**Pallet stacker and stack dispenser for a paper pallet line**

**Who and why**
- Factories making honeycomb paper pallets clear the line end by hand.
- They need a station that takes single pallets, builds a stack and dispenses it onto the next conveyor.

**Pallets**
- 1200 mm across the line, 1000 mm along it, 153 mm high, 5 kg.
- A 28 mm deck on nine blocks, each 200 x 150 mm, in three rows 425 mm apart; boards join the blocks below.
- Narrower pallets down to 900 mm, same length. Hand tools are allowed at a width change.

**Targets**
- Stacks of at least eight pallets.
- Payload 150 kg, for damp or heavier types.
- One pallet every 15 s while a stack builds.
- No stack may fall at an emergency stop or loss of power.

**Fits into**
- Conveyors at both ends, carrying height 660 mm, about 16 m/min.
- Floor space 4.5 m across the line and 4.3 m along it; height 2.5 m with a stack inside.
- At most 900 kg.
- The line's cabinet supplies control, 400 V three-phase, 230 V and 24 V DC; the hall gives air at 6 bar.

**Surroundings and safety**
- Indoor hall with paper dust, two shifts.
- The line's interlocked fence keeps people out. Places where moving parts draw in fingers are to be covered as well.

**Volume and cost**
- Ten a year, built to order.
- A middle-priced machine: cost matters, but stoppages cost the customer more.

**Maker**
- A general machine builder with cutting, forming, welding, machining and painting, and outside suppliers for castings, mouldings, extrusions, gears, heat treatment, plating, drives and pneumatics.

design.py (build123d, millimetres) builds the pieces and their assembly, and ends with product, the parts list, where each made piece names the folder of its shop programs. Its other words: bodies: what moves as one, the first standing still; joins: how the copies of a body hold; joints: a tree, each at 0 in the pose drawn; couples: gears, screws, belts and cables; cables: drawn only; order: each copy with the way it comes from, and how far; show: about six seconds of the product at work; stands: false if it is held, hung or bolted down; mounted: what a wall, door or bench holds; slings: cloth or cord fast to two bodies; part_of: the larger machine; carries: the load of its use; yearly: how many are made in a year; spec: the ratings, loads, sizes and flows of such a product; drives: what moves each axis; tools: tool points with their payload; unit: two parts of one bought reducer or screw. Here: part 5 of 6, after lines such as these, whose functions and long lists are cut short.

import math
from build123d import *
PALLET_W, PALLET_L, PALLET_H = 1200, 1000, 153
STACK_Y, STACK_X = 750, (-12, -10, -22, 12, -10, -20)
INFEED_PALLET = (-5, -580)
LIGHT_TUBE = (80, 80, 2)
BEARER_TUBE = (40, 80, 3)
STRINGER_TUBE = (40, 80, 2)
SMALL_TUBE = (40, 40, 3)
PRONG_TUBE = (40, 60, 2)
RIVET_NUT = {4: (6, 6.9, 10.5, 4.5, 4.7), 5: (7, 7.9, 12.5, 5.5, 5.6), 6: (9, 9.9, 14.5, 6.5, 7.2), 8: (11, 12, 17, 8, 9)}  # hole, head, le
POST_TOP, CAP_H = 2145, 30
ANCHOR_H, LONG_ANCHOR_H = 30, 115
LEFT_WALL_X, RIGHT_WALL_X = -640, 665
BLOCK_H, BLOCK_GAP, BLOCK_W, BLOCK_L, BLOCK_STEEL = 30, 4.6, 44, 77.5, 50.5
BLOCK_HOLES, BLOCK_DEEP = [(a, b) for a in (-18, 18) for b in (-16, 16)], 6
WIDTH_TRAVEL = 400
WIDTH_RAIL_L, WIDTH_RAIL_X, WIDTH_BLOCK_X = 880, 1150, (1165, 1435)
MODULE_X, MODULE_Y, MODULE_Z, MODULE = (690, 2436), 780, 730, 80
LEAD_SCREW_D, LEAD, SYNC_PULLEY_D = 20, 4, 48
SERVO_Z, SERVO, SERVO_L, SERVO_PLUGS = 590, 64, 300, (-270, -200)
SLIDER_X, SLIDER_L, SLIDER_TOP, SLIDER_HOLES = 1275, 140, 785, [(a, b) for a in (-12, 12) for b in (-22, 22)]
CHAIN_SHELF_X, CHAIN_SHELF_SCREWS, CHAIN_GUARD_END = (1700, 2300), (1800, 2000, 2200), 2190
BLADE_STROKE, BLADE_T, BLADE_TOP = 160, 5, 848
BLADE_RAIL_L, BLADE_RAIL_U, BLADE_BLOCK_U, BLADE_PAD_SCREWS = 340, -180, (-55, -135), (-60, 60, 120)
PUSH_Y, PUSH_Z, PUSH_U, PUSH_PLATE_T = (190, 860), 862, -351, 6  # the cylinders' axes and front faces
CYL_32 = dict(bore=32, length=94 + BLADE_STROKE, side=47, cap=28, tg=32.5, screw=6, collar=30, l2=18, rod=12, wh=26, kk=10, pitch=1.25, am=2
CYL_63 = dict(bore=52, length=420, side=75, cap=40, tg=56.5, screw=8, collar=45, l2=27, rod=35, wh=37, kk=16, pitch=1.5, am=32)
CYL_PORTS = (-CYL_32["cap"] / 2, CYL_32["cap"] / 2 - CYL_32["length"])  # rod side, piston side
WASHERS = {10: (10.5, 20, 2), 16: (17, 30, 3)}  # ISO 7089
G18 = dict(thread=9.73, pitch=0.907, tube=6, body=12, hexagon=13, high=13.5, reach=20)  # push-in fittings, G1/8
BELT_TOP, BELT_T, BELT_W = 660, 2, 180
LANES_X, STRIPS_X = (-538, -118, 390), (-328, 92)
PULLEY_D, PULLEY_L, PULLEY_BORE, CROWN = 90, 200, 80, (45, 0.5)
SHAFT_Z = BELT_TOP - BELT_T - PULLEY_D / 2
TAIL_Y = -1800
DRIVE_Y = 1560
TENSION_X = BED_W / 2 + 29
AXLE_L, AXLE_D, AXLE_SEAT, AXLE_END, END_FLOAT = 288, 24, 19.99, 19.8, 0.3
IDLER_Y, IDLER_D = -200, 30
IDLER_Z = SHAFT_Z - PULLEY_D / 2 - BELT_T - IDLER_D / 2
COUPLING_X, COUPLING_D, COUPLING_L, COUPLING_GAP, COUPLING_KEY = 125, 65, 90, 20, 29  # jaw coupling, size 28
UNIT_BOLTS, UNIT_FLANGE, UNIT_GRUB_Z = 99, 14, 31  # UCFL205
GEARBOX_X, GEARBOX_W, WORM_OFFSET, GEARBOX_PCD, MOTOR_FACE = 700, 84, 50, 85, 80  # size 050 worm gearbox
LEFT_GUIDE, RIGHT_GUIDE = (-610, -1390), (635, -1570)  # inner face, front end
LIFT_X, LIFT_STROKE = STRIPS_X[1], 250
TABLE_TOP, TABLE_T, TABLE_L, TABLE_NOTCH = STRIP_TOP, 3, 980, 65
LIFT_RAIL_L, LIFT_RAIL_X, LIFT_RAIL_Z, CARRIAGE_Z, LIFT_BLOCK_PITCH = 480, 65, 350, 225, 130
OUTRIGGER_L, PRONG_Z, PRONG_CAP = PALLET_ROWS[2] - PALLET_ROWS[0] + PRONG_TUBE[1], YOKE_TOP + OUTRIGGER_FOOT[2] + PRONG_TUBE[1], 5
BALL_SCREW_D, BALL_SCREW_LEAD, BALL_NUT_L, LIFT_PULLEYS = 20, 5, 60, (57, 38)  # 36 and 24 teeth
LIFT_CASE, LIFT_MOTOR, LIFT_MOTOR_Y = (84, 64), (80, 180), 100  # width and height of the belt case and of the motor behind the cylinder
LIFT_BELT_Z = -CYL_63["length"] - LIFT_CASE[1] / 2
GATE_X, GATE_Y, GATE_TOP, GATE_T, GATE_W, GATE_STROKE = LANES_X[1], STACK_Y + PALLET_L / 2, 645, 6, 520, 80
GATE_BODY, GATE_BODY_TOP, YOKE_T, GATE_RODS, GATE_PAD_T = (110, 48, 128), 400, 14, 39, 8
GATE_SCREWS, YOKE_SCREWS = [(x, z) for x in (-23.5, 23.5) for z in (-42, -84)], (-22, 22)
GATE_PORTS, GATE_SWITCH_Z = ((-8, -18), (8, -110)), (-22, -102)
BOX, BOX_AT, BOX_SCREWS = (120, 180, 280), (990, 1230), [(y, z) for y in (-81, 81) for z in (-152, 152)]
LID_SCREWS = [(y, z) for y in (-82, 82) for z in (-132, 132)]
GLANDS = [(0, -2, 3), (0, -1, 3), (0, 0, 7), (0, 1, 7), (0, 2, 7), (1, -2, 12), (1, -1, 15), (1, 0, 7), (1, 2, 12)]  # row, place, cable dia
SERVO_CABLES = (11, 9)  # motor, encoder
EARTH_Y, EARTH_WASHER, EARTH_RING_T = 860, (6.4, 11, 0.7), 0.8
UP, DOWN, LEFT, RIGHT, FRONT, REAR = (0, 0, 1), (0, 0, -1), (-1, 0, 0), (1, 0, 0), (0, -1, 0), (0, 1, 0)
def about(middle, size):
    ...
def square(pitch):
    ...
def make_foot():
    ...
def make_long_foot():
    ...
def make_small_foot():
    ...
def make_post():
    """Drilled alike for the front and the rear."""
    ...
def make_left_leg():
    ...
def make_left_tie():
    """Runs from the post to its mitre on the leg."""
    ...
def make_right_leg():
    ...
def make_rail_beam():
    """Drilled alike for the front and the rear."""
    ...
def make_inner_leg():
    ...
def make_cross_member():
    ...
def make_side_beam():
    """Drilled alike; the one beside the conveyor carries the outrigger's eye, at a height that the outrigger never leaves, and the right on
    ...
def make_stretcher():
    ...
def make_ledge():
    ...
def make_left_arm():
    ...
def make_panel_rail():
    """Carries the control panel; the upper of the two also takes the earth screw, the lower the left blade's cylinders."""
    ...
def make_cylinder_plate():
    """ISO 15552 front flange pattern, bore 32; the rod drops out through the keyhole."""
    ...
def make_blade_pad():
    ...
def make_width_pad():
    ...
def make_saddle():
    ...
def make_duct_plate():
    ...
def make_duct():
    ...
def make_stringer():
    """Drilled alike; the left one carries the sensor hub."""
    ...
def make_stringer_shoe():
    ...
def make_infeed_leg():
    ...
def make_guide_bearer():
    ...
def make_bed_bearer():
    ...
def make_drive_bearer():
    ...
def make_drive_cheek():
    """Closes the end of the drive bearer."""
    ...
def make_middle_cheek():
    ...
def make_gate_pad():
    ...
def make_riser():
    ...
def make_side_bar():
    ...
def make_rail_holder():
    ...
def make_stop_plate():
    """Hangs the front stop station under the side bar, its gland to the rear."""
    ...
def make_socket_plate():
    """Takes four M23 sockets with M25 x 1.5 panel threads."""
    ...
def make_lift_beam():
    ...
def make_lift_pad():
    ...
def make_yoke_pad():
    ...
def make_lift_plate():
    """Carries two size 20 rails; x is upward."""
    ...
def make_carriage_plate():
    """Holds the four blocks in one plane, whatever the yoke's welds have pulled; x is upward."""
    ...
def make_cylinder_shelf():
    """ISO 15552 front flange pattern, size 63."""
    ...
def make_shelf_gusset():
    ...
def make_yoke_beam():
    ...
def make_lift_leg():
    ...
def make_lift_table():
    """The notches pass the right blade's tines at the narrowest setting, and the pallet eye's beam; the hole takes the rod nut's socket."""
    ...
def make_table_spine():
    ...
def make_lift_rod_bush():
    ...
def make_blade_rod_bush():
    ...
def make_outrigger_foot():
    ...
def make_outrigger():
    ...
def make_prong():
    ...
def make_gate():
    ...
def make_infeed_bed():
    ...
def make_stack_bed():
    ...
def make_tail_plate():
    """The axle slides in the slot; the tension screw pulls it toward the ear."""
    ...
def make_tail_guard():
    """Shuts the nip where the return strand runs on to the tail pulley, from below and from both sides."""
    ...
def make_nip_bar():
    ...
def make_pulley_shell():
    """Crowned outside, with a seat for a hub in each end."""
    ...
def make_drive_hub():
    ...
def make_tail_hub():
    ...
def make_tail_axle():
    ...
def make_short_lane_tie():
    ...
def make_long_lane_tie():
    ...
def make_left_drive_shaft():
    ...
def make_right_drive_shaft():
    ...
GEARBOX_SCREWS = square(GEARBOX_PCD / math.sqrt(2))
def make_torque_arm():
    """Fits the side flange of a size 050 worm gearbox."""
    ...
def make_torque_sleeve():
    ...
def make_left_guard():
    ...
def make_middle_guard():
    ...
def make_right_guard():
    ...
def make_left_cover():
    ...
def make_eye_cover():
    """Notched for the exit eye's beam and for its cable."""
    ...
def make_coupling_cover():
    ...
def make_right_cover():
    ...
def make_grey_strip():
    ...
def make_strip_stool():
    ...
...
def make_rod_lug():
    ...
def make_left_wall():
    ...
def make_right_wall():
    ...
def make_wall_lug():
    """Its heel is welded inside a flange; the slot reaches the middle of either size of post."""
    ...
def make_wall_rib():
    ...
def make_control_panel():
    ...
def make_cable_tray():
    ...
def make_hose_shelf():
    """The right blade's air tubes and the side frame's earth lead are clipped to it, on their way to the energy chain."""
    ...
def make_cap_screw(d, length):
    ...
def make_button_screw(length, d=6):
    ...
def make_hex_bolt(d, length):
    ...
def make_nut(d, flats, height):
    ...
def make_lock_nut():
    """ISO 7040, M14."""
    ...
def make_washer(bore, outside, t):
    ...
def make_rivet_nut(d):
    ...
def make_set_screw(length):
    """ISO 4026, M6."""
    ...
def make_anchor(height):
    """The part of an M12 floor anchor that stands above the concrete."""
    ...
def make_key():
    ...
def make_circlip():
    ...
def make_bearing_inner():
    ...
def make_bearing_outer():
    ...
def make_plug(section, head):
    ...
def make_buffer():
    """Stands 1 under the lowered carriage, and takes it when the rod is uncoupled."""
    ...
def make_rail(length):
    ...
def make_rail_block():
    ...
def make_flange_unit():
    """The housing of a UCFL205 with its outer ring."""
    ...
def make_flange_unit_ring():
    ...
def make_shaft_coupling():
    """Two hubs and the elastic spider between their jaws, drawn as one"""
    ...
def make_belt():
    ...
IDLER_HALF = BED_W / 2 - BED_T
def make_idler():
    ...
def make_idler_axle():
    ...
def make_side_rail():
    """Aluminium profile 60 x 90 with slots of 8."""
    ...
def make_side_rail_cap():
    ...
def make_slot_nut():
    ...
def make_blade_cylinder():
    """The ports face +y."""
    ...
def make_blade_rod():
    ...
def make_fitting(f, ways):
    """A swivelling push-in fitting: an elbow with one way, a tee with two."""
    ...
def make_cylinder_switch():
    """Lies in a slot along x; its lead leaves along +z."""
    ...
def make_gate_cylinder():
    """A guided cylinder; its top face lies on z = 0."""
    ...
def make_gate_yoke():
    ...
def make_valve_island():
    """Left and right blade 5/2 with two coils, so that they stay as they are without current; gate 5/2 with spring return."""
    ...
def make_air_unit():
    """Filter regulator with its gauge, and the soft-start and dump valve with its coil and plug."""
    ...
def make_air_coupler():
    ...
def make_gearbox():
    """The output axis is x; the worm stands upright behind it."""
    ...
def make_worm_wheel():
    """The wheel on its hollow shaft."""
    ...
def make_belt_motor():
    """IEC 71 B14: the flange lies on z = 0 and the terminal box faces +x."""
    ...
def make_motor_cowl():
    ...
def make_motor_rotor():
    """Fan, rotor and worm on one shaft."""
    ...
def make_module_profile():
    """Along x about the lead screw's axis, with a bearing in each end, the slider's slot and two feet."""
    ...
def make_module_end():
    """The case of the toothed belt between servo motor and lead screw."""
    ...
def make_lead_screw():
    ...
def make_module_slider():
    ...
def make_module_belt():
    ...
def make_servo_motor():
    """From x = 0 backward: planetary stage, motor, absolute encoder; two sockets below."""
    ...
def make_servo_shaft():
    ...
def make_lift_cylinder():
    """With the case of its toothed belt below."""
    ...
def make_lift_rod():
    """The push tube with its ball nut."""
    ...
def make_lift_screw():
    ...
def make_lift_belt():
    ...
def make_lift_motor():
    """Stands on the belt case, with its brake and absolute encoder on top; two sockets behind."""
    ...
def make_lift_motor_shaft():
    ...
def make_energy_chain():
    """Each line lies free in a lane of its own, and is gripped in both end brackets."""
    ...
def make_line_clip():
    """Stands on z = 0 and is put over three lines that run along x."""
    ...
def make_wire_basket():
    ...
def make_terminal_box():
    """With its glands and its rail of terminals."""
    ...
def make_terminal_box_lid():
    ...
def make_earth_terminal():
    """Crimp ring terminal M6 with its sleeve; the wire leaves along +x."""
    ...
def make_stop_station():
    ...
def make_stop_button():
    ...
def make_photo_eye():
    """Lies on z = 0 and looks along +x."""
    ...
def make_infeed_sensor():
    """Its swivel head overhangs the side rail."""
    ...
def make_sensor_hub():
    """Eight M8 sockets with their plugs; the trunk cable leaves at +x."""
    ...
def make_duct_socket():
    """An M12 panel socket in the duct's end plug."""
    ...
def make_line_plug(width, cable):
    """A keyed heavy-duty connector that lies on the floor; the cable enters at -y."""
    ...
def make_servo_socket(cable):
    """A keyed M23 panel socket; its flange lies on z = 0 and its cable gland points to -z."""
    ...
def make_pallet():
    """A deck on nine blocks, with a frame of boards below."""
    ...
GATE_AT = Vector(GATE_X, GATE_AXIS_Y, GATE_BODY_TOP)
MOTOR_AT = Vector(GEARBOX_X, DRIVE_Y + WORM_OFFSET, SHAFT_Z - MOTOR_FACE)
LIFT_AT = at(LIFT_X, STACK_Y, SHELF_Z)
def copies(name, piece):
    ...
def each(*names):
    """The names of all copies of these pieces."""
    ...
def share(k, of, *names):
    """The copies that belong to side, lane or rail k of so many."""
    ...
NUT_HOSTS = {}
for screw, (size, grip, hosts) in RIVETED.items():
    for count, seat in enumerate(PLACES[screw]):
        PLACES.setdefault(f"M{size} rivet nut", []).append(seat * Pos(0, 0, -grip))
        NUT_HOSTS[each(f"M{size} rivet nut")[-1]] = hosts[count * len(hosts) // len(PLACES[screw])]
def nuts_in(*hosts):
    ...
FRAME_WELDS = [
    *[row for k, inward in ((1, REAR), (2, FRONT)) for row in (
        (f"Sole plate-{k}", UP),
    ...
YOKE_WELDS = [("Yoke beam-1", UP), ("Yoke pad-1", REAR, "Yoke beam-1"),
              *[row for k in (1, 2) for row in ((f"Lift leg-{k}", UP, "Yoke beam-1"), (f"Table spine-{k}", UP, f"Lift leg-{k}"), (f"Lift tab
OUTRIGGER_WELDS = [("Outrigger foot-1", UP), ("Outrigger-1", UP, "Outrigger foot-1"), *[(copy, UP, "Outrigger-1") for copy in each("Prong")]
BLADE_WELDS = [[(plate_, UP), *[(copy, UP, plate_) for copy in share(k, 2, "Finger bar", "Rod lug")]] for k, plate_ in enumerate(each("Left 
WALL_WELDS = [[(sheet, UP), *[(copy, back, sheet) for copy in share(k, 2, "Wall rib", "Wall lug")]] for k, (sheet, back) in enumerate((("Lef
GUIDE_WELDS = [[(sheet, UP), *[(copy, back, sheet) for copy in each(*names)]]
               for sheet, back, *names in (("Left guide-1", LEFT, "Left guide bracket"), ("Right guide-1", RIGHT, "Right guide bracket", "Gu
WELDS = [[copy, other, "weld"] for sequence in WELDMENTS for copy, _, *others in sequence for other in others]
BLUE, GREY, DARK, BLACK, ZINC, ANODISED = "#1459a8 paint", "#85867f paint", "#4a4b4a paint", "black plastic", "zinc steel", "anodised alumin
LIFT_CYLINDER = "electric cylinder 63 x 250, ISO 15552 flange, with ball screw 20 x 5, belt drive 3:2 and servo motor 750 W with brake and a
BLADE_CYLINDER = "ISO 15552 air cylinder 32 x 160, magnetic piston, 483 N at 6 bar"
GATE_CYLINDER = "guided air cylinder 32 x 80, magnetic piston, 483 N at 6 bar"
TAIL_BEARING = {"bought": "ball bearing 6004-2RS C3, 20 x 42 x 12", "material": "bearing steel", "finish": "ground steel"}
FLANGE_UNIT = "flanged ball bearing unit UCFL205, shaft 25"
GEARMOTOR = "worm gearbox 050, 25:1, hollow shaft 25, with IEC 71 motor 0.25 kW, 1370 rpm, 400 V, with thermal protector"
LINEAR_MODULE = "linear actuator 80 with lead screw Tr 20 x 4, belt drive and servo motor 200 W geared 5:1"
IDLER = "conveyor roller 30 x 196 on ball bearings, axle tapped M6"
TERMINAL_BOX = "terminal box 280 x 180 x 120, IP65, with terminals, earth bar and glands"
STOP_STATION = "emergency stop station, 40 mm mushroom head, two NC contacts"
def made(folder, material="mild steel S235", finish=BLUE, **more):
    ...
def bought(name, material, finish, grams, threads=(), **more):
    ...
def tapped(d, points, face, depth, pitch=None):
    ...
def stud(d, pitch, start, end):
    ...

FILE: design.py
def rivet_thread(d):
    length, thread = RIVET_NUT[d][2:4]
    return tapped(d, [(0, 0, thread - length)], UP, thread)


def rail_name(length):
    return f"profile rail 20 with two carriages, {length} long, 17.8 kN"


def cylinder_threads(c):
    return tapped(c["screw"], [(x, y, 0) for x, y in square(c["tg"])], UP, 16)


def rod_threads(c):
    return [stud(c["kk"], c["pitch"], c["wh"], c["wh"] + c["am"])]


def fitting_threads(f):
    return [stud(f["thread"], f["pitch"], 0, -7)]


BLOCK_THREADS = tapped(5, [(a, b, BLOCK_H) for a, b in BLOCK_HOLES], UP, BLOCK_DEEP)
SOCKET_THREAD = [stud(25, 1.5, 0, -12)]

PIECES = {
    "Foot": made("foot"),
    "Long foot": made("long_foot"),
    "Small foot": made("small_foot"),
    "Post": made("post"),
    "Post cap": bought("tube end plug for 80 x 80 x 2, with high head", "polyethylene", BLACK, 90),
    "Left leg": made("left_leg"),
    "Left tie": made("left_tie"),
    "Right leg": made("right_leg"),
    "Inner leg": made("inner_leg"),
    "Rail beam": made("rail_beam"),
    "Cross member": made("cross_member"),
    "Side beam": made("side_beam"),
    "Stretcher": made("stretcher"),
    "Ledge": made("ledge"),
    "Left arm": made("left_arm"),
    "Panel rail": made("panel_rail"),
    "Cylinder plate": made("cylinder_plate"),
    "Blade pad": made("blade_pad"),
    "Blade pad screw": {"bought": "ISO4762 M6x20"},
    "Width pad": made("width_pad"),
    "Width pad screw": {"bought": "ISO4762 M6x20"},
    "Saddle": made("saddle"),
    "Duct plate": made("duct_plate"),
    "Duct": made("duct"),
    "Duct bolt": {"bought": "ISO4762 M8x25"},
    "Duct socket": bought("M12 panel socket, 8 pins, in a tube end plug 50 x 50", "polyethylene", BLACK, 35),
    "Stringer": made("stringer"),
    "Stringer plug": bought("tube end plug for 80 x 40 x 2", "polyethylene", BLACK, 20),
    "Stringer shoe": made("stringer_shoe"),
    "Shoe screw": {"bought": "ISO4762 M8x25"},
    "Infeed leg": made("infeed_leg"),
    "Guide bearer": made("guide_bearer"),
    "Bed bearer": made("bed_bearer"),
    "Drive bearer": made("drive_bearer"),
    "Bearer plug": bought("tube end plug for 80 x 40 x 3", "polyethylene", BLACK, 20),
    "Drive cheek": made("drive_cheek"),
    "Middle cheek": made("middle_cheek"),
    "Gate pad": made("gate_pad"),
    "Riser": made("riser"),
    "Side bar": made("side_bar"),
    "Side bar plug": bought("tube end plug for 40 x 40 x 3", "polyethylene", BLACK, 10),
    "Rail holder": made("rail_holder", finish=DARK),
    "Holder bolt": {"bought": "ISO4017 M6x20"},
    "Lift beam": made("lift_beam"),
    "Lift beam plug": bought("tube end plug for 80 x 40 x 3", "polyethylene", BLACK, 20),
    "Lift post": made("infeed_leg"),
    "Lift foot": made("foot"),
    "Lift pad": made("lift_pad"),
    "Anchor": bought("floor anchor stud M12 x 110", "steel", ZINC, 27, [stud(12, 1.75, 0, ANCHOR_H)]),
    "Long anchor": bought("floor anchor stud M12 x 200", "steel", ZINC, 100, [stud(12, 1.75, 0, LONG_ANCHOR_H)]),
    "Anchor nut": {"bought": "ISO4032 M12"},
    "Lift rail": bought(rail_name(LIFT_RAIL_L), "bearing steel", "ground steel", 2.2 * LIFT_RAIL_L),
    "Lift rail screw": {"bought": "ISO4762 M5x16"},
    "Lift block": bought(rail_name(LIFT_RAIL_L), "bearing steel", "ground steel", 300, BLOCK_THREADS),
    "Lift block screw": {"bought": "ISO4762 M5x16"},
    "Lift plate": made("lift_plate"),
    "Lift plate screw": {"bought": "ISO4762 M10x25"},
    "Cylinder shelf": made("cylinder_shelf"),
    "Shelf gusset": made("shelf_gusset"),
    "Carriage plate": made("carriage_plate", finish=ZINC),
    "Lift cylinder": bought(LIFT_CYLINDER, "aluminium", ANODISED, 4300, cylinder_threads(CYL_63)),
    "Lift rod": bought(LIFT_CYLINDER, "chromed steel C45", "chrome", 1900, rod_threads(CYL_63)),
    "Lift screw": bought(LIFT_CYLINDER, "steel", "steel", 1200),
    "Lift belt": bought(LIFT_CYLINDER, "rubber", "black rubber", 30),
    "Lift motor": bought(LIFT_CYLINDER, "aluminium", "black paint", 2400),
    "Lift motor shaft": bought(LIFT_CYLINDER, "steel", "steel", 950),
    "Lift cylinder screw": {"bought": "ISO4762 M8x30"},
    "Lift switch": bought("magnetic cylinder sensor with slot clip, PNP, 24 V", "PA6", BLACK, 2),
    "Buffer": bought("polyurethane buffer 30 x 30 with stud M8", "polyurethane", "#b98a3c plastic", 40, [stud(8, 1.25, 0, -12)]),
    "Lift rod bush": made("lift_rod_bush", "free-cutting steel 11SMnPb30", "blackened steel"),
    "Lift rod washer": {"bought": "ISO7089 M16"},
    "Lift rod nut": {"bought": "ISO4035 M16x1.5"},
    "Lift table": made("lift_table", finish=GREY),
    "Table spine": made("table_spine", finish=GREY),
    "Lift leg": made("lift_leg", finish=GREY),
    "Yoke beam": made("yoke_beam", finish=GREY),
    "Yoke pad": made("yoke_pad", finish=GREY),
    "Yoke screw": {"bought": "ISO4762 M10x25"},
    "Outrigger foot": made("outrigger_foot", finish=GREY),
    "Outrigger": made("outrigger", finish=GREY),
    "Prong": made("prong", finish=GREY),
    "Prong cap": bought("tube end plug for 60 x 40 x 2", "polyethylene", "light grey plastic", 15),
    "Outrigger screw": {"bought": "ISO4762 M8x25"},
    "Gate cylinder": bought(GATE_CYLINDER, "aluminium", ANODISED, 1400, tapped(G18["thread"], [(x, -GATE_BODY[1] / 2, z) for x, z in GATE_PORTS], FRONT, 8, G18["pitch"])),
    "Gate yoke": bought(GATE_CYLINDER, "steel", "chrome", 950, tapped(8, [(x, 0, YOKE_T) for x in YOKE_SCREWS], UP, 12)),
    "Gate": made("gate", finish=ZINC),
    "Gate screw": {"bought": "ISO4762 M8x16"},
    "Gate cylinder screw": {"bought": "ISO4762 M6x55"},
    "Gate elbow": bought("push-in elbow fitting G1/8 for 6 mm tube", "brass", "nickel", 12, fitting_threads(G18)),
    "Gate switch": bought("magnetic cylinder sensor with slot clip, PNP, 24 V", "PA6", BLACK, 2),
    "Infeed bed": made("infeed_bed"),
    "Stack bed": made("stack_bed"),
    "Bed screw": {"bought": "ISO4762 M6x20"},
    "Tail plate": made("tail_plate"),
    "Tail plate bolt": {"bought": "ISO4017 M6x20"},
    "Tension bolt": {"bought": "ISO4017 M8x100"},
    "Tension nut": {"bought": "ISO4032 M8"},
    "Tail guard": made("tail_guard"),
    "Tail guard screw": {"bought": "ISO7380 M6x8"},
    "Tail pulley": made("pulley_shell", finish=ZINC),
    "Tail hub": made("tail_hub", "free-cutting steel 11SMnPb30", "blackened steel"),
    "Tail axle": made("tail_axle", "steel C45", "bright steel", threads=tapped(8, [(AXLE_END / 2, 0, z) for z in (-TENSION_X, TENSION_X)], RIGHT, AXLE_END)),
    "Bearing inner ring": TAIL_BEARING,
    "Bearing outer ring": TAIL_BEARING,
    "Circlip": bought("shaft circlip DIN 471 20 x 1.2, groove 19 x 1.3", "spring steel", "blackened spring steel", 1.3, flexible=True),
    "Short lane tie": made("short_lane_tie", finish=ZINC),
    "Long lane tie": made("long_lane_tie", finish=ZINC),
    "Lane tie bolt": {"bought": "ISO4017 M8x20"},
    "Idler": bought(IDLER, "steel", ZINC, 220),
    "Idler axle": bought(IDLER, "steel", ZINC, 200, tapped(6, [(0, 0, IDLER_HALF)], UP, 14) + tapped(6, [(0, 0, -IDLER_HALF)], DOWN, 14)),
    "Idler screw": {"bought": "ISO4762 M6x12"},
    "Nip bar": made("nip_bar", finish=ZINC),
    "Nip bar screw": {"bought": "ISO4762 M6x12"},
    "Left drive shaft": made("left_drive_shaft", "steel C45", "bright steel"),
    "Right drive shaft": made("right_drive_shaft", "steel C45", "bright steel"),
    "Shaft coupling": bought("jaw coupling size 28, bores 25 with keyways, 95 N m", "aluminium", ANODISED, 560, tapped(6, [(-COUPLING_D / 2, 0, z) for z in about(COUPLING_L / 2, 2 * COUPLING_KEY)], LEFT, 20)),
    "Coupling set screw": {"bought": "ISO4026 M6x10"},
    "Drive key": bought("parallel key DIN6885 A 8 x 7 x 32, steel C45", "steel C45", "bright steel", 13),
    "Drive pulley": made("pulley_shell", finish=ZINC),
    "Drive hub": made("drive_hub", "free-cutting steel 11SMnPb30", "blackened steel"),
    "Hub set screw": {"bought": "ISO4026 M6x10"},
    "Flange unit": bought(FLANGE_UNIT, "cast iron", "green paint", 535),
    "Flange unit ring": bought(FLANGE_UNIT, "bearing steel 100Cr6", "bright steel", 86, tapped(6, [(0, 16.85, UNIT_GRUB_Z)], REAR, 4.35)),
    "Ring set screw": {"bought": "ISO4026 M6x5"},
    "Drive unit bolt": {"bought": "ISO4017 M14x45"},
    "Drive unit nut": {"bought": "ISO7040 M14"},
    "Belt": bought("conveyor belt 180 x 2, PVC-coated polyester fabric, 7000 long, with hinged lace", "fabric", "#4b6672 plastic", 2900),
    "Gearbox": bought(GEARMOTOR, "aluminium", "#3a55a0 paint", 2600, tapped(8, [(-GEARBOX_W / 2, y, z) for y, z in GEARBOX_SCREWS], LEFT, 14)),
    "Worm wheel": bought(GEARMOTOR, "steel", "steel", 900),
    "Belt motor": bought(GEARMOTOR, "aluminium", "#3a55a0 paint", 4300),
    "Motor cowl": bought(GEARMOTOR, "mild steel", "black paint", 180),
    "Motor rotor": bought(GEARMOTOR, "steel", "steel", 1600),
    "Torque arm": made("torque_arm", finish=ZINC),
    "Torque arm screw": {"bought": "ISO4762 M8x16"},
    "Torque sleeve": made("torque_sleeve", finish=ZINC),
    "Torque bolt": {"bought": "ISO4762 M10x40"},
    "Left guard": made("left_guard"),
    "Middle guard": made("middle_guard"),
    "Right guard": made("right_guard"),
    "Guard screw": {"bought": "ISO7380 M6x16"},
    "Left cover": made("left_cover"),
    "Eye cover": made("eye_cover"),
    "Coupling cover": made("coupling_cover"),
    "Right cover": made("right_cover"),
    "Cover screw": {"bought": "ISO7380 M6x16"},
    "Grey strip": made("grey_strip", finish=ZINC),
    "Strip stool": made("strip_stool", finish=ZINC),
    "Stool screw": {"bought": "ISO4762 M6x20"},
    "Edge strip": made("edge_strip", "galvanised steel DX51D", ZINC),
    "Edge strip screw": {"bought": "ISO7380 M6x16"},
    "Left guide": made("left_guide", "stainless steel 304", "stainless steel"),
    "Right guide": made("right_guide", "stainless steel 304", "stainless steel"),
    "Left guide bracket": made("left_guide_bracket", "stainless steel 304", "stainless steel"),
    "Right guide bracket": made("right_guide_bracket", "stainless steel 304", "stainless steel"),
    "Guide screw": {"bought": "ISO4762 M6x20"},
    "Guide end plate": made("guide_end_plate", "stainless steel 304", "stainless steel"),
    "Guide hook screw": {"bought": "ISO4762 M6x20"},
    "Guide beam": made("guide_beam", finish=DARK),
    "Guide beam plug": bought("tube end plug for 80 x 40 x 2", "polyethylene", BLACK, 20),
    "Beam hanger": made("beam_hanger"),
    "Hanger screw": {"bought": "ISO4762 M8x25"},
    "Side rail": bought("aluminium slot profile 60 x 90, cut to 735", "aluminium", ANODISED, 3100),
    "Side rail cap": bought("end cap for slot profile 60 x 90", "PA6", BLACK, 30),
    "Slot nut": bought("slot nut M6 for slot 8", "steel", ZINC, 13, tapped(6, [(0, 0, -2.5)], UP, 6)),
    "Side rail screw": {"bought": "ISO4762 M6x16"},
    "Infeed sensor": bought("photoelectric proximity sensor, flat case with swivel head, PNP, 24 V 1 W", "ABS", "yellow plastic", 40),
    "Infeed sensor screw": {"bought": "ISO4762 M6x16"},
    "Width rail": bought(rail_name(WIDTH_RAIL_L), "bearing steel", "ground steel", 2.2 * WIDTH_RAIL_L),
    "Width rail screw": {"bought": "ISO4762 M5x16"},
    "Width block": bought(rail_name(WIDTH_RAIL_L), "bearing steel", "ground steel", 300, BLOCK_THREADS),
    "Width block screw": {"bought": "ISO4762 M5x20"},
    "Sole plate": made("sole_plate"),
    "Outer post": made("outer_post"),
    "Middle post": made("middle_post"),
    "Inner post": made("inner_post"),
    "Top rail": made("top_rail"),
    "Frame tie": made("frame_tie"),
    "Top member": made("top_member"),
    "Long member": made("long_member"),
    "Cylinder beam": made("cylinder_beam"),
    "Right arm": made("right_arm"),
    "Driver bracket": made("driver_bracket"),
    "Driver gusset": made("driver_gusset"),
    "Driver screw": {"bought": "ISO4762 M6x16"},
    "Chain guard": made("chain_guard"),
    "Chain shelf": made("chain_shelf", "galvanised steel DX51D", ZINC),
    "Chain shelf screw": {"bought": "ISO7380 M6x10"},
    "Energy chain": bought("energy chain 36 x 16, radius 55, with three rows of separators and end brackets with strain relief clamps", "PA6", BLACK, 700),
    "Chain screw": {"bought": "ISO7380 M5x16"},  # the lines pass over their low heads
    "Stand foot": made("foot", finish=GREY),
    "Stand": made("stand", finish=GREY),
    "Stand cap": made("stand_cap", finish=GREY),
    "Basket arm": made("basket_arm", finish=GREY),
    "Wire basket": bought("wire mesh cable tray 100 x 54 with fixing plates", "steel", ZINC, 1200),
    "Basket screw": {"bought": "ISO7380 M6x20"},
    "Module profile": bought(LINEAR_MODULE, "aluminium", ANODISED, 13500, tapped(6, [(x, -MODULE / 2, 0) for x in CHAIN_SHELF_SCREWS], FRONT, 10)),
    "Module end": bought(LINEAR_MODULE, "aluminium", "black paint", 1900),
    "Lead screw": bought(LINEAR_MODULE, "steel", "steel", 3900),
    "Module slider": bought(LINEAR_MODULE, "aluminium", ANODISED, 1800, tapped(6, [(a, b, SLIDER_TOP - MODULE_Z) for a, b in SLIDER_HOLES], UP, 12)),
    "Module belt": bought(LINEAR_MODULE, "rubber", "black rubber", 30),
    "Servo motor": bought(LINEAR_MODULE, "aluminium", "black paint", 2200),
    "Servo shaft": bought(LINEAR_MODULE, "steel", "steel", 700),
    "Module foot screw": {"bought": "ISO4762 M6x25"},
    "Module end screw": {"bought": "ISO4762 M6x16"},
    "Blade rail": bought(rail_name(BLADE_RAIL_L), "bearing steel", "ground steel", 2.2 * BLADE_RAIL_L),
    "Blade rail screw": {"bought": "ISO4762 M5x16"},
    "Blade block": bought(rail_name(BLADE_RAIL_L), "bearing steel", "ground steel", 300, BLOCK_THREADS),
    "Blade block screw": {"bought": "ISO4762 M5x10"},
    "Left blade": made("left_blade", "stainless steel 304", "stainless steel"),
    "Right blade": made("right_blade", "stainless steel 304", "stainless steel"),
    "Finger bar": made("finger_bar", "stainless steel 304", "stainless steel"),
    "Rod lug": made("rod_lug", "stainless steel 304", "stainless steel"),
    "Blade cylinder": bought(BLADE_CYLINDER, "aluminium", ANODISED, 690, cylinder_threads(CYL_32) + tapped(G18["thread"], [(0, CYL_32["side"] / 2, z) for z in CYL_PORTS], REAR, 10, G18["pitch"])),
    "Blade rod": bought(BLADE_CYLINDER, "chromed steel C45", "chrome", 260, rod_threads(CYL_32)),
    "Blade cylinder screw": {"bought": "ISO4762 M6x20"},
    "Blade rod bush": made("blade_rod_bush", "free-cutting steel 11SMnPb30", "blackened steel"),
    "Blade rod washer": {"bought": "ISO7089 M10"},
    "Blade rod nut": {"bought": "ISO4035 M10x1.25"},
    "Blade tee": bought("push-in branch tee G1/8 for 6 mm tube", "brass", "nickel", 16, fitting_threads(G18)),
    "Blade elbow": bought("push-in elbow fitting G1/8 for 6 mm tube", "brass", "nickel", 12, fitting_threads(G18)),
    "Blade switch": bought("magnetic cylinder sensor with slot clip, PNP, 24 V", "PA6", BLACK, 2),
    "Left wall": made("left_wall"),
    "Right wall": made("right_wall"),
    "Wall rib": made("wall_rib"),
    "Wall lug": made("wall_lug"),
    "Wall screw": {"bought": "ISO4762 M6x20"},
    "Control panel": made("control_panel", "galvanised steel DX51D", ZINC),
    "Panel screw": {"bought": "ISO7380 M6x20"},
    "Terminal box": bought(TERMINAL_BOX, "PC", "light grey plastic", 2200, tapped(4, [(10 - BOX[0], y, z) for y, z in LID_SCREWS], LEFT, 16)),
    "Terminal box lid": bought(TERMINAL_BOX, "PC", "light grey plastic", 200),
    "Lid screw": {"bought": "ISO4762 M4x20"},
    "Valve island": bought("valve island, three solenoid valves 24 V 1 W, push-in ports for 6 mm tube, with exhaust throttles", "aluminium", "grey plastic", 1000),
    "Air unit": bought("air service unit G1/4: filter regulator, gauge and 24 V soft-start and dump valve", "aluminium", "grey plastic", 800),
    "Ear screw": {"bought": "ISO4762 M5x16"},
    "Earth washer": bought("serrated lock washer DIN 6798 A 6.4", "spring steel", ZINC, 0.35),
    "Earth terminal": bought("crimp ring terminal M6, blue, 1.5-2.5 mm2", "copper, tinned", "tin", 1.15),
    "Earth screw": {"bought": "ISO4762 M6x16"},
    "Stop station": bought(STOP_STATION, "ABS", "yellow plastic", 120),
    "Stop button": bought(STOP_STATION, "PA6", "red plastic", 25),
    "Stop station screw": {"bought": "ISO4762 M4x16"},
    "Stop plate": made("stop_plate"),
    "Photo eye": bought("photoelectric sensor with M8 plug, PNP, 24 V 1 W", "ABS", "#2456a8 plastic", 35),
    "Photo eye screw": {"bought": "ISO4762 M4x25"},
    "Sensor hub": bought("sensor distributor, eight M8 sockets, 24 V", "PA6", BLACK, 170),
    "Sensor hub screw": {"bought": "ISO4762 M4x35"},
    "Cable tray": made("cable_tray", "galvanised steel DX51D", ZINC),
    "Tray screw": {"bought": "ISO7380 M6x16"},
    "Hose shelf": made("hose_shelf", "galvanised steel DX51D", ZINC),
    "Hose shelf screw": {"bought": "ISO7380 M6x16"},
    "Line plug": bought("keyed heavy-duty cable connector, size 10B, 10 poles and earth, 500 V 16 A", "aluminium", "dark grey paint", 300),
    "Signal plug": bought("keyed heavy-duty cable connector, size 16B, 40 poles and earth, 250 V 10 A", "aluminium", "dark grey paint", 380),
    "Socket plate": made("socket_plate"),
    "Motor socket": bought("M23 servo power panel socket, 6 poles, screened, 630 V 28 A", "brass", "nickel", 110, SOCKET_THREAD),
    "Encoder socket": bought("M23 encoder panel socket, 12 poles, screened", "brass", "nickel", 110, SOCKET_THREAD),
    "Socket nut": bought("gland lock nut M25 x 1.5", "brass", "nickel", 10, tapped(25, [(0, 0, 4)], UP, 4, 1.5)),
    "Air coupler": bought("quick coupler for air hose 10", "brass", "brass", 90),
    "Line clip": bought("tube clip for three lines to 6 mm, screw fixing M4", "PA6", BLACK, 3),
    "Line clip screw": {"bought": "ISO4762 M4x20"},
    "Pallet": bought("honeycomb paper pallet 1200 x 1000", "card", "#b5865f paint", 5000, prop=True),
    "M4 rivet nut": bought("blind rivet nut M4, reduced head, sheet 0.5-3, steel", "steel", ZINC, 1.1, rivet_thread(4)),
    "M5 rivet nut": bought("blind rivet nut M5, reduced head, sheet 0.5-3, steel", "steel", ZINC, 1.64, rivet_thread(5)),
    "M6 rivet nut": bought("blind rivet nut M6, reduced head, sheet 0.5-3, steel", "steel", ZINC, 3.36, rivet_thread(6)),
    "M8 rivet nut": bought("blind rivet nut M8, reduced head, sheet 0.5-3, steel", "steel", ZINC, 5.33, rivet_thread(8)),
}


def joint(name, kind, on, moves, point, axis, span=None, **more):
    return {"name": name, "type": kind, "on": on, "moves": moves, "at": list(point), "axis": list(axis), **({"range": list(span)} if span else {}), **more}


def paired(first, second, how):
    """Joins each copy of the first list to its share of the second."""
    return [[copy, second[k * len(second) // len(first)], how] for k, copy in enumerate(first)]


def air_way(cylinder, c, fitting, f):
    """From the tube's end in a fitting into its cylinder's chamber."""
    mouth, chamber = fitting * Pos(f["reach"] - 13, 0, f["high"]), cylinder * Pos(0.35 * c["bore"], 0, -c["length"] / 2)
    return {"of": "air", "bar": 6, "in": list(mouth.position), "out": list(chamber.position), "bore": f["tube"] / 2}


LAYERS = ["stack"] + [f"layer {k + 1}" for k in range(1, len(STACK_X))]
FEED = STACK_Y - INFEED_PALLET[1] - 4
BELT_TURN = math.degrees(FEED / (PULLEY_D / 2 + BELT_T))
TAKE = BLADE_TOP - BELT_TOP - PALLET_H  # how far the new pallet rises until it carries the stack at its height on the blades
UNDER_BLADES, SET_DOWN = TAKE - BLADE_T - 1, BLADE_TOP - BELT_TOP
LANE_PLAY = 10
WORK_WIDTH = LEFT_GUIDE[0] + PALLET_W + LANE_PLAY - RIGHT_GUIDE[0]  # the guides then centre each pallet over both blades, 95 on each

if __name__ == "__main__":
    assembly = Compound(children=[
        *copies("Foot", make_foot()),  # Foot
        *copies("Long foot", make_long_foot()),  # Long foot
        *copies("Small foot", make_small_foot()),  # Small foot
        *copies("Post", make_post()),  # Post
        *copies("Post cap", make_plug(LIGHT_TUBE, CAP_H)),  # Post cap
        *copies("Left leg", make_left_leg()),  # Left leg
        *copies("Left tie", make_left_tie()),  # Left tie
        *copies("Right leg", make_right_leg()),  # Right leg
        *copies("Inner leg", make_inner_leg()),  # Inner leg
        *copies("Rail beam", make_rail_beam()),  # Rail beam
        *copies("Cross member", make_cross_member()),  # Cross member
        *copies("Side beam", make_side_beam()),  # Side beam
        *copies("Stretcher", make_stretcher()),  # Stretcher
        *copies("Ledge", make_ledge()),  # Ledge
        *copies("Left arm", make_left_arm()),  # Left arm
        *copies("Panel rail", make_panel_rail()),  # Panel rail
        *copies("Cylinder plate", make_cylinder_plate()),  # Cylinder plate
        *copies("Blade pad", make_blade_pad()),  # Blade pad
        *copies("Blade pad screw", make_cap_screw(6, 20)),  # Blade pad screw
        *copies("Width pad", make_width_pad()),  # Width pad
        *copies("Width pad screw", make_cap_screw(6, 20)),  # Width pad screw
        *copies("Saddle", make_saddle()),  # Saddle
        *copies("Duct plate", make_duct_plate()),  # Duct plate
        *copies("Duct", make_duct()),  # Duct
        *copies("Duct bolt", make_cap_screw(8, 25)),  # Duct bolt
        *copies("Duct socket", make_duct_socket()),  # Duct socket
        *copies("Stringer", make_stringer()),  # Stringer
        *copies("Stringer plug", make_plug(STRINGER_TUBE, 5)),  # Stringer plug
        *copies("Stringer shoe", make_stringer_shoe()),  # Stringer shoe
        *copies("Shoe screw", make_cap_screw(8, 25)),  # Shoe screw
        *copies("Infeed leg", make_infeed_leg()),  # Infeed leg
        *copies("Guide bearer", make_guide_bearer()),  # Guide bearer
        *copies("Bed bearer", make_bed_bearer()),  # Bed bearer
        *copies("Drive bearer", make_drive_bearer()),  # Drive bearer
        *copies("Bearer plug", make_plug(BEARER_TUBE, 5)),  # Bearer plug
        *copies("Drive cheek", make_drive_cheek()),  # Drive cheek
        *copies("Middle cheek", make_middle_cheek()),  # Middle cheek
        *copies("Gate pad", make_gate_pad()),  # Gate pad
        *copies("Riser", make_riser()),  # Riser
        *copies("Side bar", make_side_bar()),  # Side bar
        *copies("Side bar plug", make_plug(SMALL_TUBE, 5)),  # Side bar plug
        *copies("Rail holder", make_rail_holder()),  # Rail holder
        *copies("Holder bolt", make_hex_bolt(6, 20)),  # Holder bolt
        *copies("Lift beam", make_lift_beam()),  # Lift beam
        *copies("Lift beam plug", make_plug(BEARER_TUBE, 5)),  # Lift beam plug
        *copies("Lift post", make_infeed_leg()),  # Lift post
        *copies("Lift foot", make_foot()),  # Lift foot
        *copies("Lift pad", make_lift_pad()),  # Lift pad
        *copies("Anchor", make_anchor(ANCHOR_H)),  # Anchor
        *copies("Long anchor", make_anchor(LONG_ANCHOR_H)),  # Long anchor
        *copies("Anchor nut", make_nut(12, 18, 10.8)),  # Anchor nut
        *copies("Lift rail", make_rail(LIFT_RAIL_L)),  # Lift rail
        *copies("Lift rail screw", make_cap_screw(5, 16)),  # Lift rail screw
        *copies("Lift block", make_rail_block()),  # Lift block
        *copies("Lift block screw", make_cap_screw(5, 16)),  # Lift block screw
        *copies("Lift plate", make_lift_plate()),  # Lift plate
        *copies("Lift plate screw", make_cap_screw(10, 25)),  # Lift plate screw
        *copies("Cylinder shelf", make_cylinder_shelf()),  # Cylinder shelf
        *copies("Shelf gusset", make_shelf_gusset()),  # Shelf gusset
        *copies("Carriage plate", make_carriage_plate()),  # Carriage plate
        *copies("Lift cylinder", make_lift_cylinder()),  # Lift cylinder
        *copies("Lift rod", make_lift_rod()),  # Lift rod
        *copies("Lift screw", make_lift_screw()),  # Lift screw
        *copies("Lift belt", make_lift_belt()),  # Lift belt
        *copies("Lift motor", make_lift_motor()),  # Lift motor
        *copies("Lift motor shaft", make_lift_motor_shaft()),  # Lift motor shaft
        *copies("Lift cylinder screw", make_cap_screw(8, 30)),  # Lift cylinder screw
        *copies("Lift switch", make_cylinder_switch()),  # Lift switch
        *copies("Buffer", make_buffer()),  # Buffer
        *copies("Lift rod bush", make_lift_rod_bush()),  # Lift rod bush
        *copies("Lift rod washer", make_washer(*WASHERS[16])),  # Lift rod washer
        *copies("Lift rod nut", make_nut(16, 24, 8)),  # Lift rod nut
        *copies("Lift table", make_lift_table()),  # Lift table
        *copies("Table spine", make_table_spine()),  # Table spine
        *copies("Lift leg", make_lift_leg()),  # Lift leg
        *copies("Yoke beam", make_yoke_beam()),  # Yoke beam
        *copies("Yoke pad", make_yoke_pad()),  # Yoke pad
        *copies("Yoke screw", make_cap_screw(10, 25)),  # Yoke screw
        *copies("Outrigger foot", make_outrigger_foot()),  # Outrigger foot
        *copies("Outrigger", make_outrigger()),  # Outrigger
        *copies("Prong", make_prong()),  # Prong
        *copies("Prong cap", make_plug(PRONG_TUBE, PRONG_CAP)),  # Prong cap
        *copies("Outrigger screw", make_cap_screw(8, 25)),  # Outrigger screw
        *copies("Gate cylinder", make_gate_cylinder()),  # Gate cylinder
        *copies("Gate yoke", make_gate_yoke()),  # Gate yoke
        *copies("Gate", make_gate()),  # Gate
        *copies("Gate screw", make_cap_screw(8, 16)),  # Gate screw
        *copies("Gate cylinder screw", make_cap_screw(6, 55)),  # Gate cylinder screw
        *copies("Gate elbow", make_fitting(G18, [RIGHT])),  # Gate elbow
        *copies("Gate switch", make_cylinder_switch()),  # Gate switch
        *copies("Infeed bed", make_infeed_bed()),  # Infeed bed
        *copies("Stack bed", make_stack_bed()),  # Stack bed
        *copies("Bed screw", make_cap_screw(6, 20)),  # Bed screw
        *copies("Tail plate", make_tail_plate()),  # Tail plate
        *copies("Tail plate bolt", make_hex_bolt(6, 20)),  # Tail plate bolt
        *copies("Tension bolt", make_hex_bolt(8, 100)),  # Tension bolt
        *copies("Tension nut", make_nut(8, 13, 6.8)),  # Tension nut
        *copies("Tail guard", make_tail_guard()),  # Tail guard
        *copies("Tail guard screw", make_button_screw(8)),  # Tail guard screw
        *copies("Tail pulley", make_pulley_shell()),  # Tail pulley
        *copies("Tail hub", make_tail_hub()),  # Tail hub
        *copies("Tail axle", make_tail_axle()),  # Tail axle
        *copies("Bearing inner ring", make_bearing_inner()),  # Bearing inner ring
        *copies("Bearing outer ring", make_bearing_outer()),  # Bearing outer ring
        *copies("Circlip", make_circlip()),  # Circlip
        *copies("Short lane tie", make_short_lane_tie()),  # Short lane tie
        *copies("Long lane tie", make_long_lane_tie()),  # Long lane tie
        *copies("Lane tie bolt", make_hex_bolt(8, 20)),  # Lane tie bolt
        *copies("Idler", make_idler()),  # Idler
        *copies("Idler axle", make_idler_axle()),  # Idler axle
        *copies("Idler screw", make_cap_screw(6, 12)),  # Idler screw
        *copies("Nip bar", make_nip_bar()),  # Nip bar
        *copies("Nip bar screw", make_cap_screw(6, 12)),  # Nip bar screw
        *copies("Left drive shaft", make_left_drive_shaft()),  # Left drive shaft
        *copies("Right drive shaft", make_right_drive_shaft()),  # Right drive shaft
        *copies("Shaft coupling", make_shaft_coupling()),  # Shaft coupling
        *copies("Coupling set screw", make_set_screw(10)),  # Coupling set screw
        *copies("Drive key", make_key()),  # Drive key
        *copies("Drive pulley", make_pulley_shell()),  # Drive pulley
        *copies("Drive hub", make_drive_hub()),  # Drive hub
        *copies("Hub set screw", make_set_screw(10)),  # Hub set screw
        *copies("Flange unit", make_flange_unit()),  # Flange unit
        *copies("Flange unit ring", make_flange_unit_ring()),  # Flange unit ring
        *copies("Ring set screw", make_set_screw(5)),  # Ring set screw
        *copies("Drive unit bolt", make_hex_bolt(14, 45)),  # Drive unit bolt
        *copies("Drive unit nut", make_lock_nut()),  # Drive unit nut
        *copies("Belt", make_belt()),  # Belt
        *copies("Gearbox", make_gearbox()),  # Gearbox
        *copies("Worm wheel", make_worm_wheel()),  # Worm wheel
        *copies("Belt motor", make_belt_motor()),  # Belt motor
        *copies("Motor cowl", make_motor_cowl()),  # Motor cowl
        *copies("Motor rotor", make_motor_rotor()),  # Motor rotor
        *copies("Torque arm", make_torque_arm()),  # Torque arm
        *copies("Torque arm screw", make_cap_screw(8, 16)),  # Torque arm screw
        *copies("Torque sleeve", make_torque_sleeve()),  # Torque sleeve
        *copies("Torque bolt", make_cap_screw(10, 40)),  # Torque bolt
        *copies("Left guard", make_left_guard()),  # Left guard
        *copies("Middle guard", make_middle_guard()),  # Middle guard
        *copies("Right guard", make_right_guard()),  # Right guard
        *copies("Guard screw", make_button_screw(16)),  # Guard screw
        *copies("Left cover", make_left_cover()),  # Left cover
        *copies("Eye cover", make_eye_cover()),  # Eye cover
        *copies("Coupling cover", make_coupling_cover()),  # Coupling cover
        *copies("Right cover", make_right_cover()),  # Right cover
        *copies("Cover screw", make_button_screw(16)),  # Cover screw
        *copies("Grey strip", make_grey_strip()),  # Grey strip
        *copies("Strip stool", make_strip_stool()),  # Strip stool
        *copies("Stool screw", make_cap_screw(6, 20)),  # Stool screw
        *copies("Edge strip", make_edge_strip()),  # Edge strip
        *copies("Edge strip screw", make_button_screw(16)),  # Edge strip screw
        *copies("Left guide", make_left_guide()),  # Left guide
        *copies("Right guide", make_right_guide()),  # Right guide
        *copies("Left guide bracket", make_left_guide_bracket()),  # Left guide bracket
        *copies("Right guide bracket", make_right_guide_bracket()),  # Right guide bracket
        *copies("Guide screw", make_cap_screw(6, 20)),  # Guide screw
        *copies("Guide end plate", make_guide_end_plate()),  # Guide end plate
        *copies("Guide hook screw", make_cap_screw(6, 20)),  # Guide hook screw
        *copies("Guide beam", make_guide_beam()),  # Guide beam
        *copies("Guide beam plug", make_plug(STRINGER_TUBE, 5)),  # Guide beam plug
        *copies("Beam hanger", make_beam_hanger()),  # Beam hanger
        *copies("Hanger screw", make_cap_screw(8, 25)),  # Hanger screw
        *copies("Side rail", make_side_rail()),  # Side rail
        *copies("Side rail cap", make_side_rail_cap()),  # Side rail cap
        *copies("Slot nut", make_slot_nut()),  # Slot nut
        *copies("Side rail screw", make_cap_screw(6, 16)),  # Side rail screw
        *copies("Infeed sensor", make_infeed_sensor()),  # Infeed sensor
        *copies("Infeed sensor screw", make_cap_screw(6, 16)),  # Infeed sensor screw
        *copies("Width rail", make_rail(WIDTH_RAIL_L)),  # Width rail
        *copies("Width rail screw", make_cap_screw(5, 16)),  # Width rail screw
        *copies("Width block", make_rail_block()),  # Width block
        *copies("Width block screw", make_cap_screw(5, 20)),  # Width block screw
        *copies("Sole plate", make_sole_plate()),  # Sole plate
        *copies("Outer post", make_outer_post()),  # Outer post
        *copies("Middle post", make_middle_post()),  # Middle post
        *copies("Inner post", make_inner_post()),  # Inner post
        *copies("Top rail", make_top_rail()),  # Top rail
        *copies("Frame tie", make_frame_tie()),  # Frame tie
        *copies("Top member", make_top_member()),  # Top member
        *copies("Long member", make_long_member()),  # Long member
        *copies("Cylinder beam", make_cylinder_beam()),  # Cylinder beam
        *copies("Right arm", make_right_arm()),  # Right arm
        *copies("Driver bracket", make_driver_bracket()),  # Driver bracket
        *copies("Driver gusset", make_driver_gusset()),  # Driver gusset
        *copies("Driver screw", make_cap_screw(6, 16)),  # Driver screw
        *copies("Chain guard", make_chain_guard()),  # Chain guard
        *copies("Chain shelf", make_chain_shelf()),  # Chain shelf
        *copies("Chain shelf screw", make_button_screw(10)),  # Chain shelf screw
        *copies("Energy chain", make_energy_chain()),  # Energy chain
        *copies("Chain screw", make_button_screw(16, d=5)),  # Chain screw
        *copies("Stand foot", make_foot()),  # Stand foot
        *copies("Stand", make_stand()),  # Stand
        *copies("Stand cap", make_stand_cap()),  # Stand cap
        *copies("Basket arm", make_basket_arm()),  # Basket arm
        *copies("Wire basket", make_wire_basket()),  # Wire basket

        *copies("Basket screw", make_button_screw(20)),  # Basket screw
        *copies("Module profile", make_module_profile()),  # Module profile
        *copies("Module end", make_module_end()),  # Module end
        *copies("Lead screw", make_lead_screw()),  # Lead screw
        *copies("Module slider", make_module_slider()),  # Module slider
        *copies("Module belt", make_module_belt()),  # Module belt
        *copies("Servo motor", make_servo_motor()),  # Servo motor
        *copies("Servo shaft", make_servo_shaft()),  # Servo shaft
        *copies("Module foot screw", make_cap_screw(6, 25)),  # Module foot screw
        *copies("Module end screw", make_cap_screw(6, 16)),  # Module end screw
        *copies("Blade rail", make_rail(BLADE_RAIL_L)),  # Blade rail
        *copies("Blade rail screw", make_cap_screw(5, 16)),  # Blade rail screw
        *copies("Blade block", make_rail_block()),  # Blade block
        *copies("Blade block screw", make_cap_screw(5, 10)),  # Blade block screw
        *copies("Left blade", make_left_blade()),  # Left blade
        *copies("Right blade", make_right_blade()),  # Right blade
        *copies("Finger bar", make_finger_bar()),  # Finger bar
        *copies("Rod lug", make_rod_lug()),  # Rod lug
        *copies("Blade cylinder", make_blade_cylinder()),  # Blade cylinder
        *copies("Blade rod", make_blade_rod()),  # Blade rod
        *copies("Blade cylinder screw", make_cap_screw(6, 20)),  # Blade cylinder screw
        *copies("Blade rod bush", make_blade_rod_bush()),  # Blade rod bush
        *copies("Blade rod washer", make_washer(*WASHERS[10])),  # Blade rod washer
        *copies("Blade rod nut", make_nut(10, 16, 5)),  # Blade rod nut
        *copies("Blade tee", make_fitting(G18, [LEFT, RIGHT])),  # Blade tee
        *copies("Blade elbow", make_fitting(G18, [RIGHT])),  # Blade elbow
        *copies("Blade switch", make_cylinder_switch()),  # Blade switch
        *copies("Left wall", make_left_wall()),  # Left wall
        *copies("Right wall", make_right_wall()),  # Right wall
        *copies("Wall rib", make_wall_rib()),  # Wall rib
        *copies("Wall lug", make_wall_lug()),  # Wall lug
        *copies("Wall screw", make_cap_screw(6, 20)),  # Wall screw
        *copies("Control panel", make_control_panel()),  # Control panel
        *copies("Panel screw", make_button_screw(20)),  # Panel screw
        *copies("Terminal box", make_terminal_box()),  # Terminal box
        *copies("Terminal box lid", make_terminal_box_lid()),  # Terminal box lid
        *copies("Lid screw", make_cap_screw(4, 20)),  # Lid screw
        *copies("Valve island", make_valve_island()),  # Valve island
        *copies("Air unit", make_air_unit()),  # Air unit
        *copies("Ear screw", make_cap_screw(5, 16)),  # Ear screw
        *copies("Earth washer", make_washer(*EARTH_WASHER)),  # Earth washer
        *copies("Earth terminal", make_earth_terminal()),  # Earth terminal
        *copies("Earth screw", make_cap_screw(6, 16)),  # Earth screw
        *copies("Stop station", make_stop_station()),  # Stop station
        *copies("Stop button", make_stop_button()),  # Stop button
        *copies("Stop station screw", make_cap_screw(4, 16)),  # Stop station screw
        *copies("Stop plate", make_stop_plate()),  # Stop plate
        *copies("Photo eye", make_photo_eye()),  # Photo eye
        *copies("Photo eye screw", make_cap_screw(4, 25)),  # Photo eye screw
        *copies("Sensor hub", make_sensor_hub()),  # Sensor hub
        *copies("Sensor hub screw", make_cap_screw(4, 35)),  # Sensor hub screw
        *copies("Cable tray", make_cable_tray()),  # Cable tray
        *copies("Tray screw", make_button_screw(16)),  # Tray screw
        *copies("Hose shelf", make_hose_shelf()),  # Hose shelf
        *copies("Hose shelf screw", make_button_screw(16)),  # Hose shelf screw
        *copies("Line plug", make_line_plug(74, GLANDS[5][2])),  # Line plug
        *copies("Signal plug", make_line_plug(94, GLANDS[6][2])),  # Signal plug
        *copies("Socket plate", make_socket_plate()),  # Socket plate
        *copies("Motor socket", make_servo_socket(SERVO_CABLES[0])),  # Motor socket
        *copies("Encoder socket", make_servo_socket(SERVO_CABLES[1])),  # Encoder socket
        *copies("Socket nut", make_nut(25, 30, 4)),  # Socket nut
        *copies("Air coupler", make_air_coupler()),  # Air coupler
        *copies("Line clip", make_line_clip()),  # Line clip
        *copies("Line clip screw", make_cap_screw(4, 20)),  # Line clip screw
        *copies("Pallet", make_pallet()),  # Pallet
        *copies("M4 rivet nut", make_rivet_nut(4)),  # M4 rivet nut
        *copies("M5 rivet nut", make_rivet_nut(5)),  # M5 rivet nut
        *copies("M6 rivet nut", make_rivet_nut(6)),  # M6 rivet nut
        *copies("M8 rivet nut", make_rivet_nut(8)),  # M8 rivet nut
    ])

product = {
    "name": "Pallet stacker and stack dispenser",
    "yearly": 10,
    "part_of": "paper pallet line",  # whose conveyors join both ends of the belts at their height
    "pieces": PIECES,
    "bodies": {
        "base": each("Post"),
        "side frame": [row[0] for row in FRAME_WELDS + WALL_WELDS[1] + GUIDE_WELDS[1]]
        + each("Width block", "Width block screw", "Module slider", "Driver screw", "Guide beam", "Guide beam plug", "Hanger screw", "Guide hook screw")
        + share(1, 2, "Blade pad", "Blade pad screw", "Blade rail", "Blade rail screw", "Blade cylinder", "Blade cylinder screw", "Blade tee", "Blade elbow", "Blade switch", "Wall screw", "Sensor hub", "Sensor hub screw", "Chain screw")
        + each("Line clip")[-2:] + each("Line clip screw")[-2:]
        + share(2, 3, "Earth washer", "Earth terminal", "Earth screw") + nuts_in("Guide beam-1", *[row[0] for row in FRAME_WELDS]),
        **{f"{side} blade": [row[0] for row in BLADE_WELDS[k]] + share(k, 2, "Blade block", "Blade block screw", "Blade rod", "Blade rod bush", "Blade rod washer", "Blade rod nut") for k, side in enumerate(("left", "right"))},
        "lift": [row[0] for row in YOKE_WELDS + OUTRIGGER_WELDS] + nuts_in("Yoke beam-1")
        + each("Prong cap", "Outrigger screw", "Yoke screw", "Carriage plate", "Lift block", "Lift block screw", "Lift rod", "Lift rod bush", "Lift rod washer", "Lift rod nut"),
        "lift screw": each("Lift screw"),
        "lift rotor": each("Lift motor shaft"),
        "gate": each("Gate", "Gate yoke", "Gate screw"),
        "drive shaft": each("Left drive shaft", "Right drive shaft", "Shaft coupling", "Coupling set screw", "Drive key", "Drive pulley", "Drive hub", "Hub set screw", "Worm wheel", "Flange unit ring", "Ring set screw"),
        "belt rotor": each("Motor rotor"),
        **{f"tail {k + 1}": share(k, 3, "Tail pulley", "Tail hub", "Bearing outer ring") for k in range(3)},
        **{f"idler {k + 1}": share(k, 3, "Idler") for k in range(3)},
        "lead screw": each("Lead screw"),
        "servo rotor": each("Servo shaft"),
        "new pallet": each("Pallet")[:1],
        **{body: [copy] for body, copy in zip(LAYERS, each("Pallet")[1:])},
    },
    "joins": [
        *WELDS,
        *paired(each("Post cap"), each("Post"), "press"),
        *paired(each("Stringer plug"), 2 * each("Stringer"), "press"),
        *paired(each("Bearer plug"), 2 * each("Guide bearer", "Bed bearer"), "press"),
        *[[nut, host, "crimp"] for nut, host in NUT_HOSTS.items()],  # the setting tool folds each neck behind the wall
        ["Side bar plug-1", "Side bar-1", "press"],
        ["Lift beam plug-1", "Lift beam-1", "press"],
        ["Guide beam plug-1", "Guide beam-1", "press"],
        *paired(each("Prong cap"), each("Prong"), "press"),
        ["Duct socket-1", "Duct-1", "press"],
        ["Side rail cap-1", "Side rail-1", "press"],
        *paired(each("Drive hub"), each("Drive pulley"), "press"),
        *paired(each("Tail hub"), each("Tail pulley"), "press"),
        *paired(each("Bearing outer ring"), each("Tail hub"), "press"),
        *paired(each("Circlip"), each("Tail axle"), "snap"),
        *paired(each("Lift switch"), each("Lift cylinder"), "clamp"),
        *paired(each("Gate switch"), each("Gate cylinder"), "clamp"),
        *paired(each("Blade switch"), each("Blade cylinder")[1::2], "clamp"),
    ],
    "joints": [
        joint("belts", "hinge", "base", "drive shaft", (0, DRIVE_Y, SHAFT_Z), LEFT),
        joint("belt rotor", "hinge", "base", "belt rotor", MOTOR_AT, UP),
        *[joint(f"tail {k + 1}", "hinge", "base", f"tail {k + 1}", (x, TAIL_Y, SHAFT_Z), LEFT) for k, x in enumerate(LANES_X)],
        *[joint(f"idler {k + 1}", "hinge", "base", f"idler {k + 1}", (x, IDLER_Y, IDLER_Z), LEFT) for k, x in enumerate(LANES_X)],
        joint("lift", "slide", "base", "lift", LIFT_AT.position, UP, (0, LIFT_STROKE)),
        joint("lift screw", "hinge", "base", "lift screw", LIFT_AT.position + (0, 0, LIFT_BELT_Z), UP),
        joint("lift rotor", "hinge", "base", "lift rotor", LIFT_AT.position + (0, LIFT_MOTOR_Y, LIFT_BELT_Z), UP),
        joint("gate", "slide", "base", "gate", GATE_AT, UP, (0, GATE_STROKE)),
        joint("width", "slide", "base", "side frame", (SLIDER_X, MODULE_Y, MODULE_Z), RIGHT, (-WIDTH_TRAVEL, 0)),
        joint("lead screw", "hinge", "base", "lead screw", (MODULE_X[1], MODULE_Y, MODULE_Z), RIGHT),
        joint("servo rotor", "hinge", "base", "servo rotor", (MODULE_X[1], MODULE_Y, SERVO_Z), RIGHT),
        joint("left blade", "slide", "base", "left blade", (LEFT_WALL_X + PUSH_U, PUSH_Y[1], PUSH_Z), LEFT, (0, BLADE_STROKE)),
        joint("right blade", "slide", "side frame", "right blade", (RIGHT_WALL_X - PUSH_U, PUSH_Y[1], PUSH_Z), RIGHT, (0, BLADE_STROKE)),
        # The pallets only lie on the belts, on the blades and on each other, and have no guides
        joint("new pallet", "slide", "lift", "new pallet", (*INFEED_PALLET, BELT_TOP), REAR, (0, FEED), loose=True),
        *[joint(body, "slide", below, body, (STACK_X[k], STACK_Y, BLADE_TOP + k * PALLET_H), UP, (0, LIFT_STROKE), loose=True) for k, (below, body) in enumerate(zip(["base", *LAYERS], LAYERS))],
    ],
    "couples": [
        {"follows": "belt rotor", "drive": "belts", "ratio": 25, "between": ["Motor rotor-1", "Worm wheel-1"], "unit": True},
        *[{"follows": f"tail {k}", "drive": "belts", "between": [f"Tail pulley-{k}", f"Drive pulley-{k}"], "belt": f"Belt-{k}"} for k in (1, 2, 3)],
        *[{"follows": f"idler {k}", "drive": "belts", "between": [f"Idler-{k}", f"Drive pulley-{k}"], "belt": f"Belt-{k}", "crossed": True} for k in (1, 2, 3)],  # on the belt's outer face
        {"follows": "lift screw", "drive": "lift", "ratio": -360 / BALL_SCREW_LEAD, "between": ["Lift screw-1", "Lift rod-1"], "unit": True},
        {"follows": "lift rotor", "drive": "lift screw", "between": ["Lift motor shaft-1", "Lift screw-1"], "belt": "Lift belt-1"},
        {"follows": "lead screw", "drive": "width", "ratio": -360 / LEAD, "between": ["Lead screw-1", "Module slider-1"], "unit": True},
        {"follows": "servo rotor", "drive": "lead screw", "between": ["Servo shaft-1", "Lead screw-1"], "belt": "Module belt-1"},  # the gearhead's output; the motor behind it turns five times as fast
    ],
    "slings": [["Energy chain-1", "base", "side frame"]],  # a chain of hinged plastic links, drawn as one piece
    "drives": [  # the air cylinders are rated at 6 bar, and peak at 7
        {"joint": "belts", "by": ["Belt motor-1", "Motor rotor-1"], "rated": 30, "peak": 55, "speed": 329},  # 1.74 N m x 25 x 0.7; 16 m/min
        # 2.39 N m x 1.5 on a lead of 5, at 0.85. The drive limits the peak, and allows 200 N over the weight while a pallet nears the closed blades
        {"joint": "lift", "by": ["Lift motor-1", "Lift motor shaft-1"], "rated": 3800, "peak": 5000, "speed": 125, "brake": True},
        {"joint": "left blade", "by": ["Blade cylinder-2", "Blade rod-2"], "rated": 830, "peak": 970, "speed": 200},  # both cylinders of a blade, pulling; one is named
        {"joint": "right blade", "by": ["Blade cylinder-4", "Blade rod-4"], "rated": 830, "peak": 970, "speed": 200},
        {"joint": "gate", "by": ["Gate cylinder-1", "Gate yoke-1"], "rated": 480, "peak": 560, "speed": 200},
        {"joint": "width", "by": ["Servo motor-1", "Servo shaft-1"], "rated": 1500, "peak": 3000, "speed": 40},  # 0.64 N m x 5 on a self-locking screw
    ],
    "tools": [{"on": "Lift table-2", "at": [INFEED_PALLET[0], STACK_Y, TABLE_TOP], "payload_kg": 150}],  # the middle of the stack, which stands on both tables and the prongs
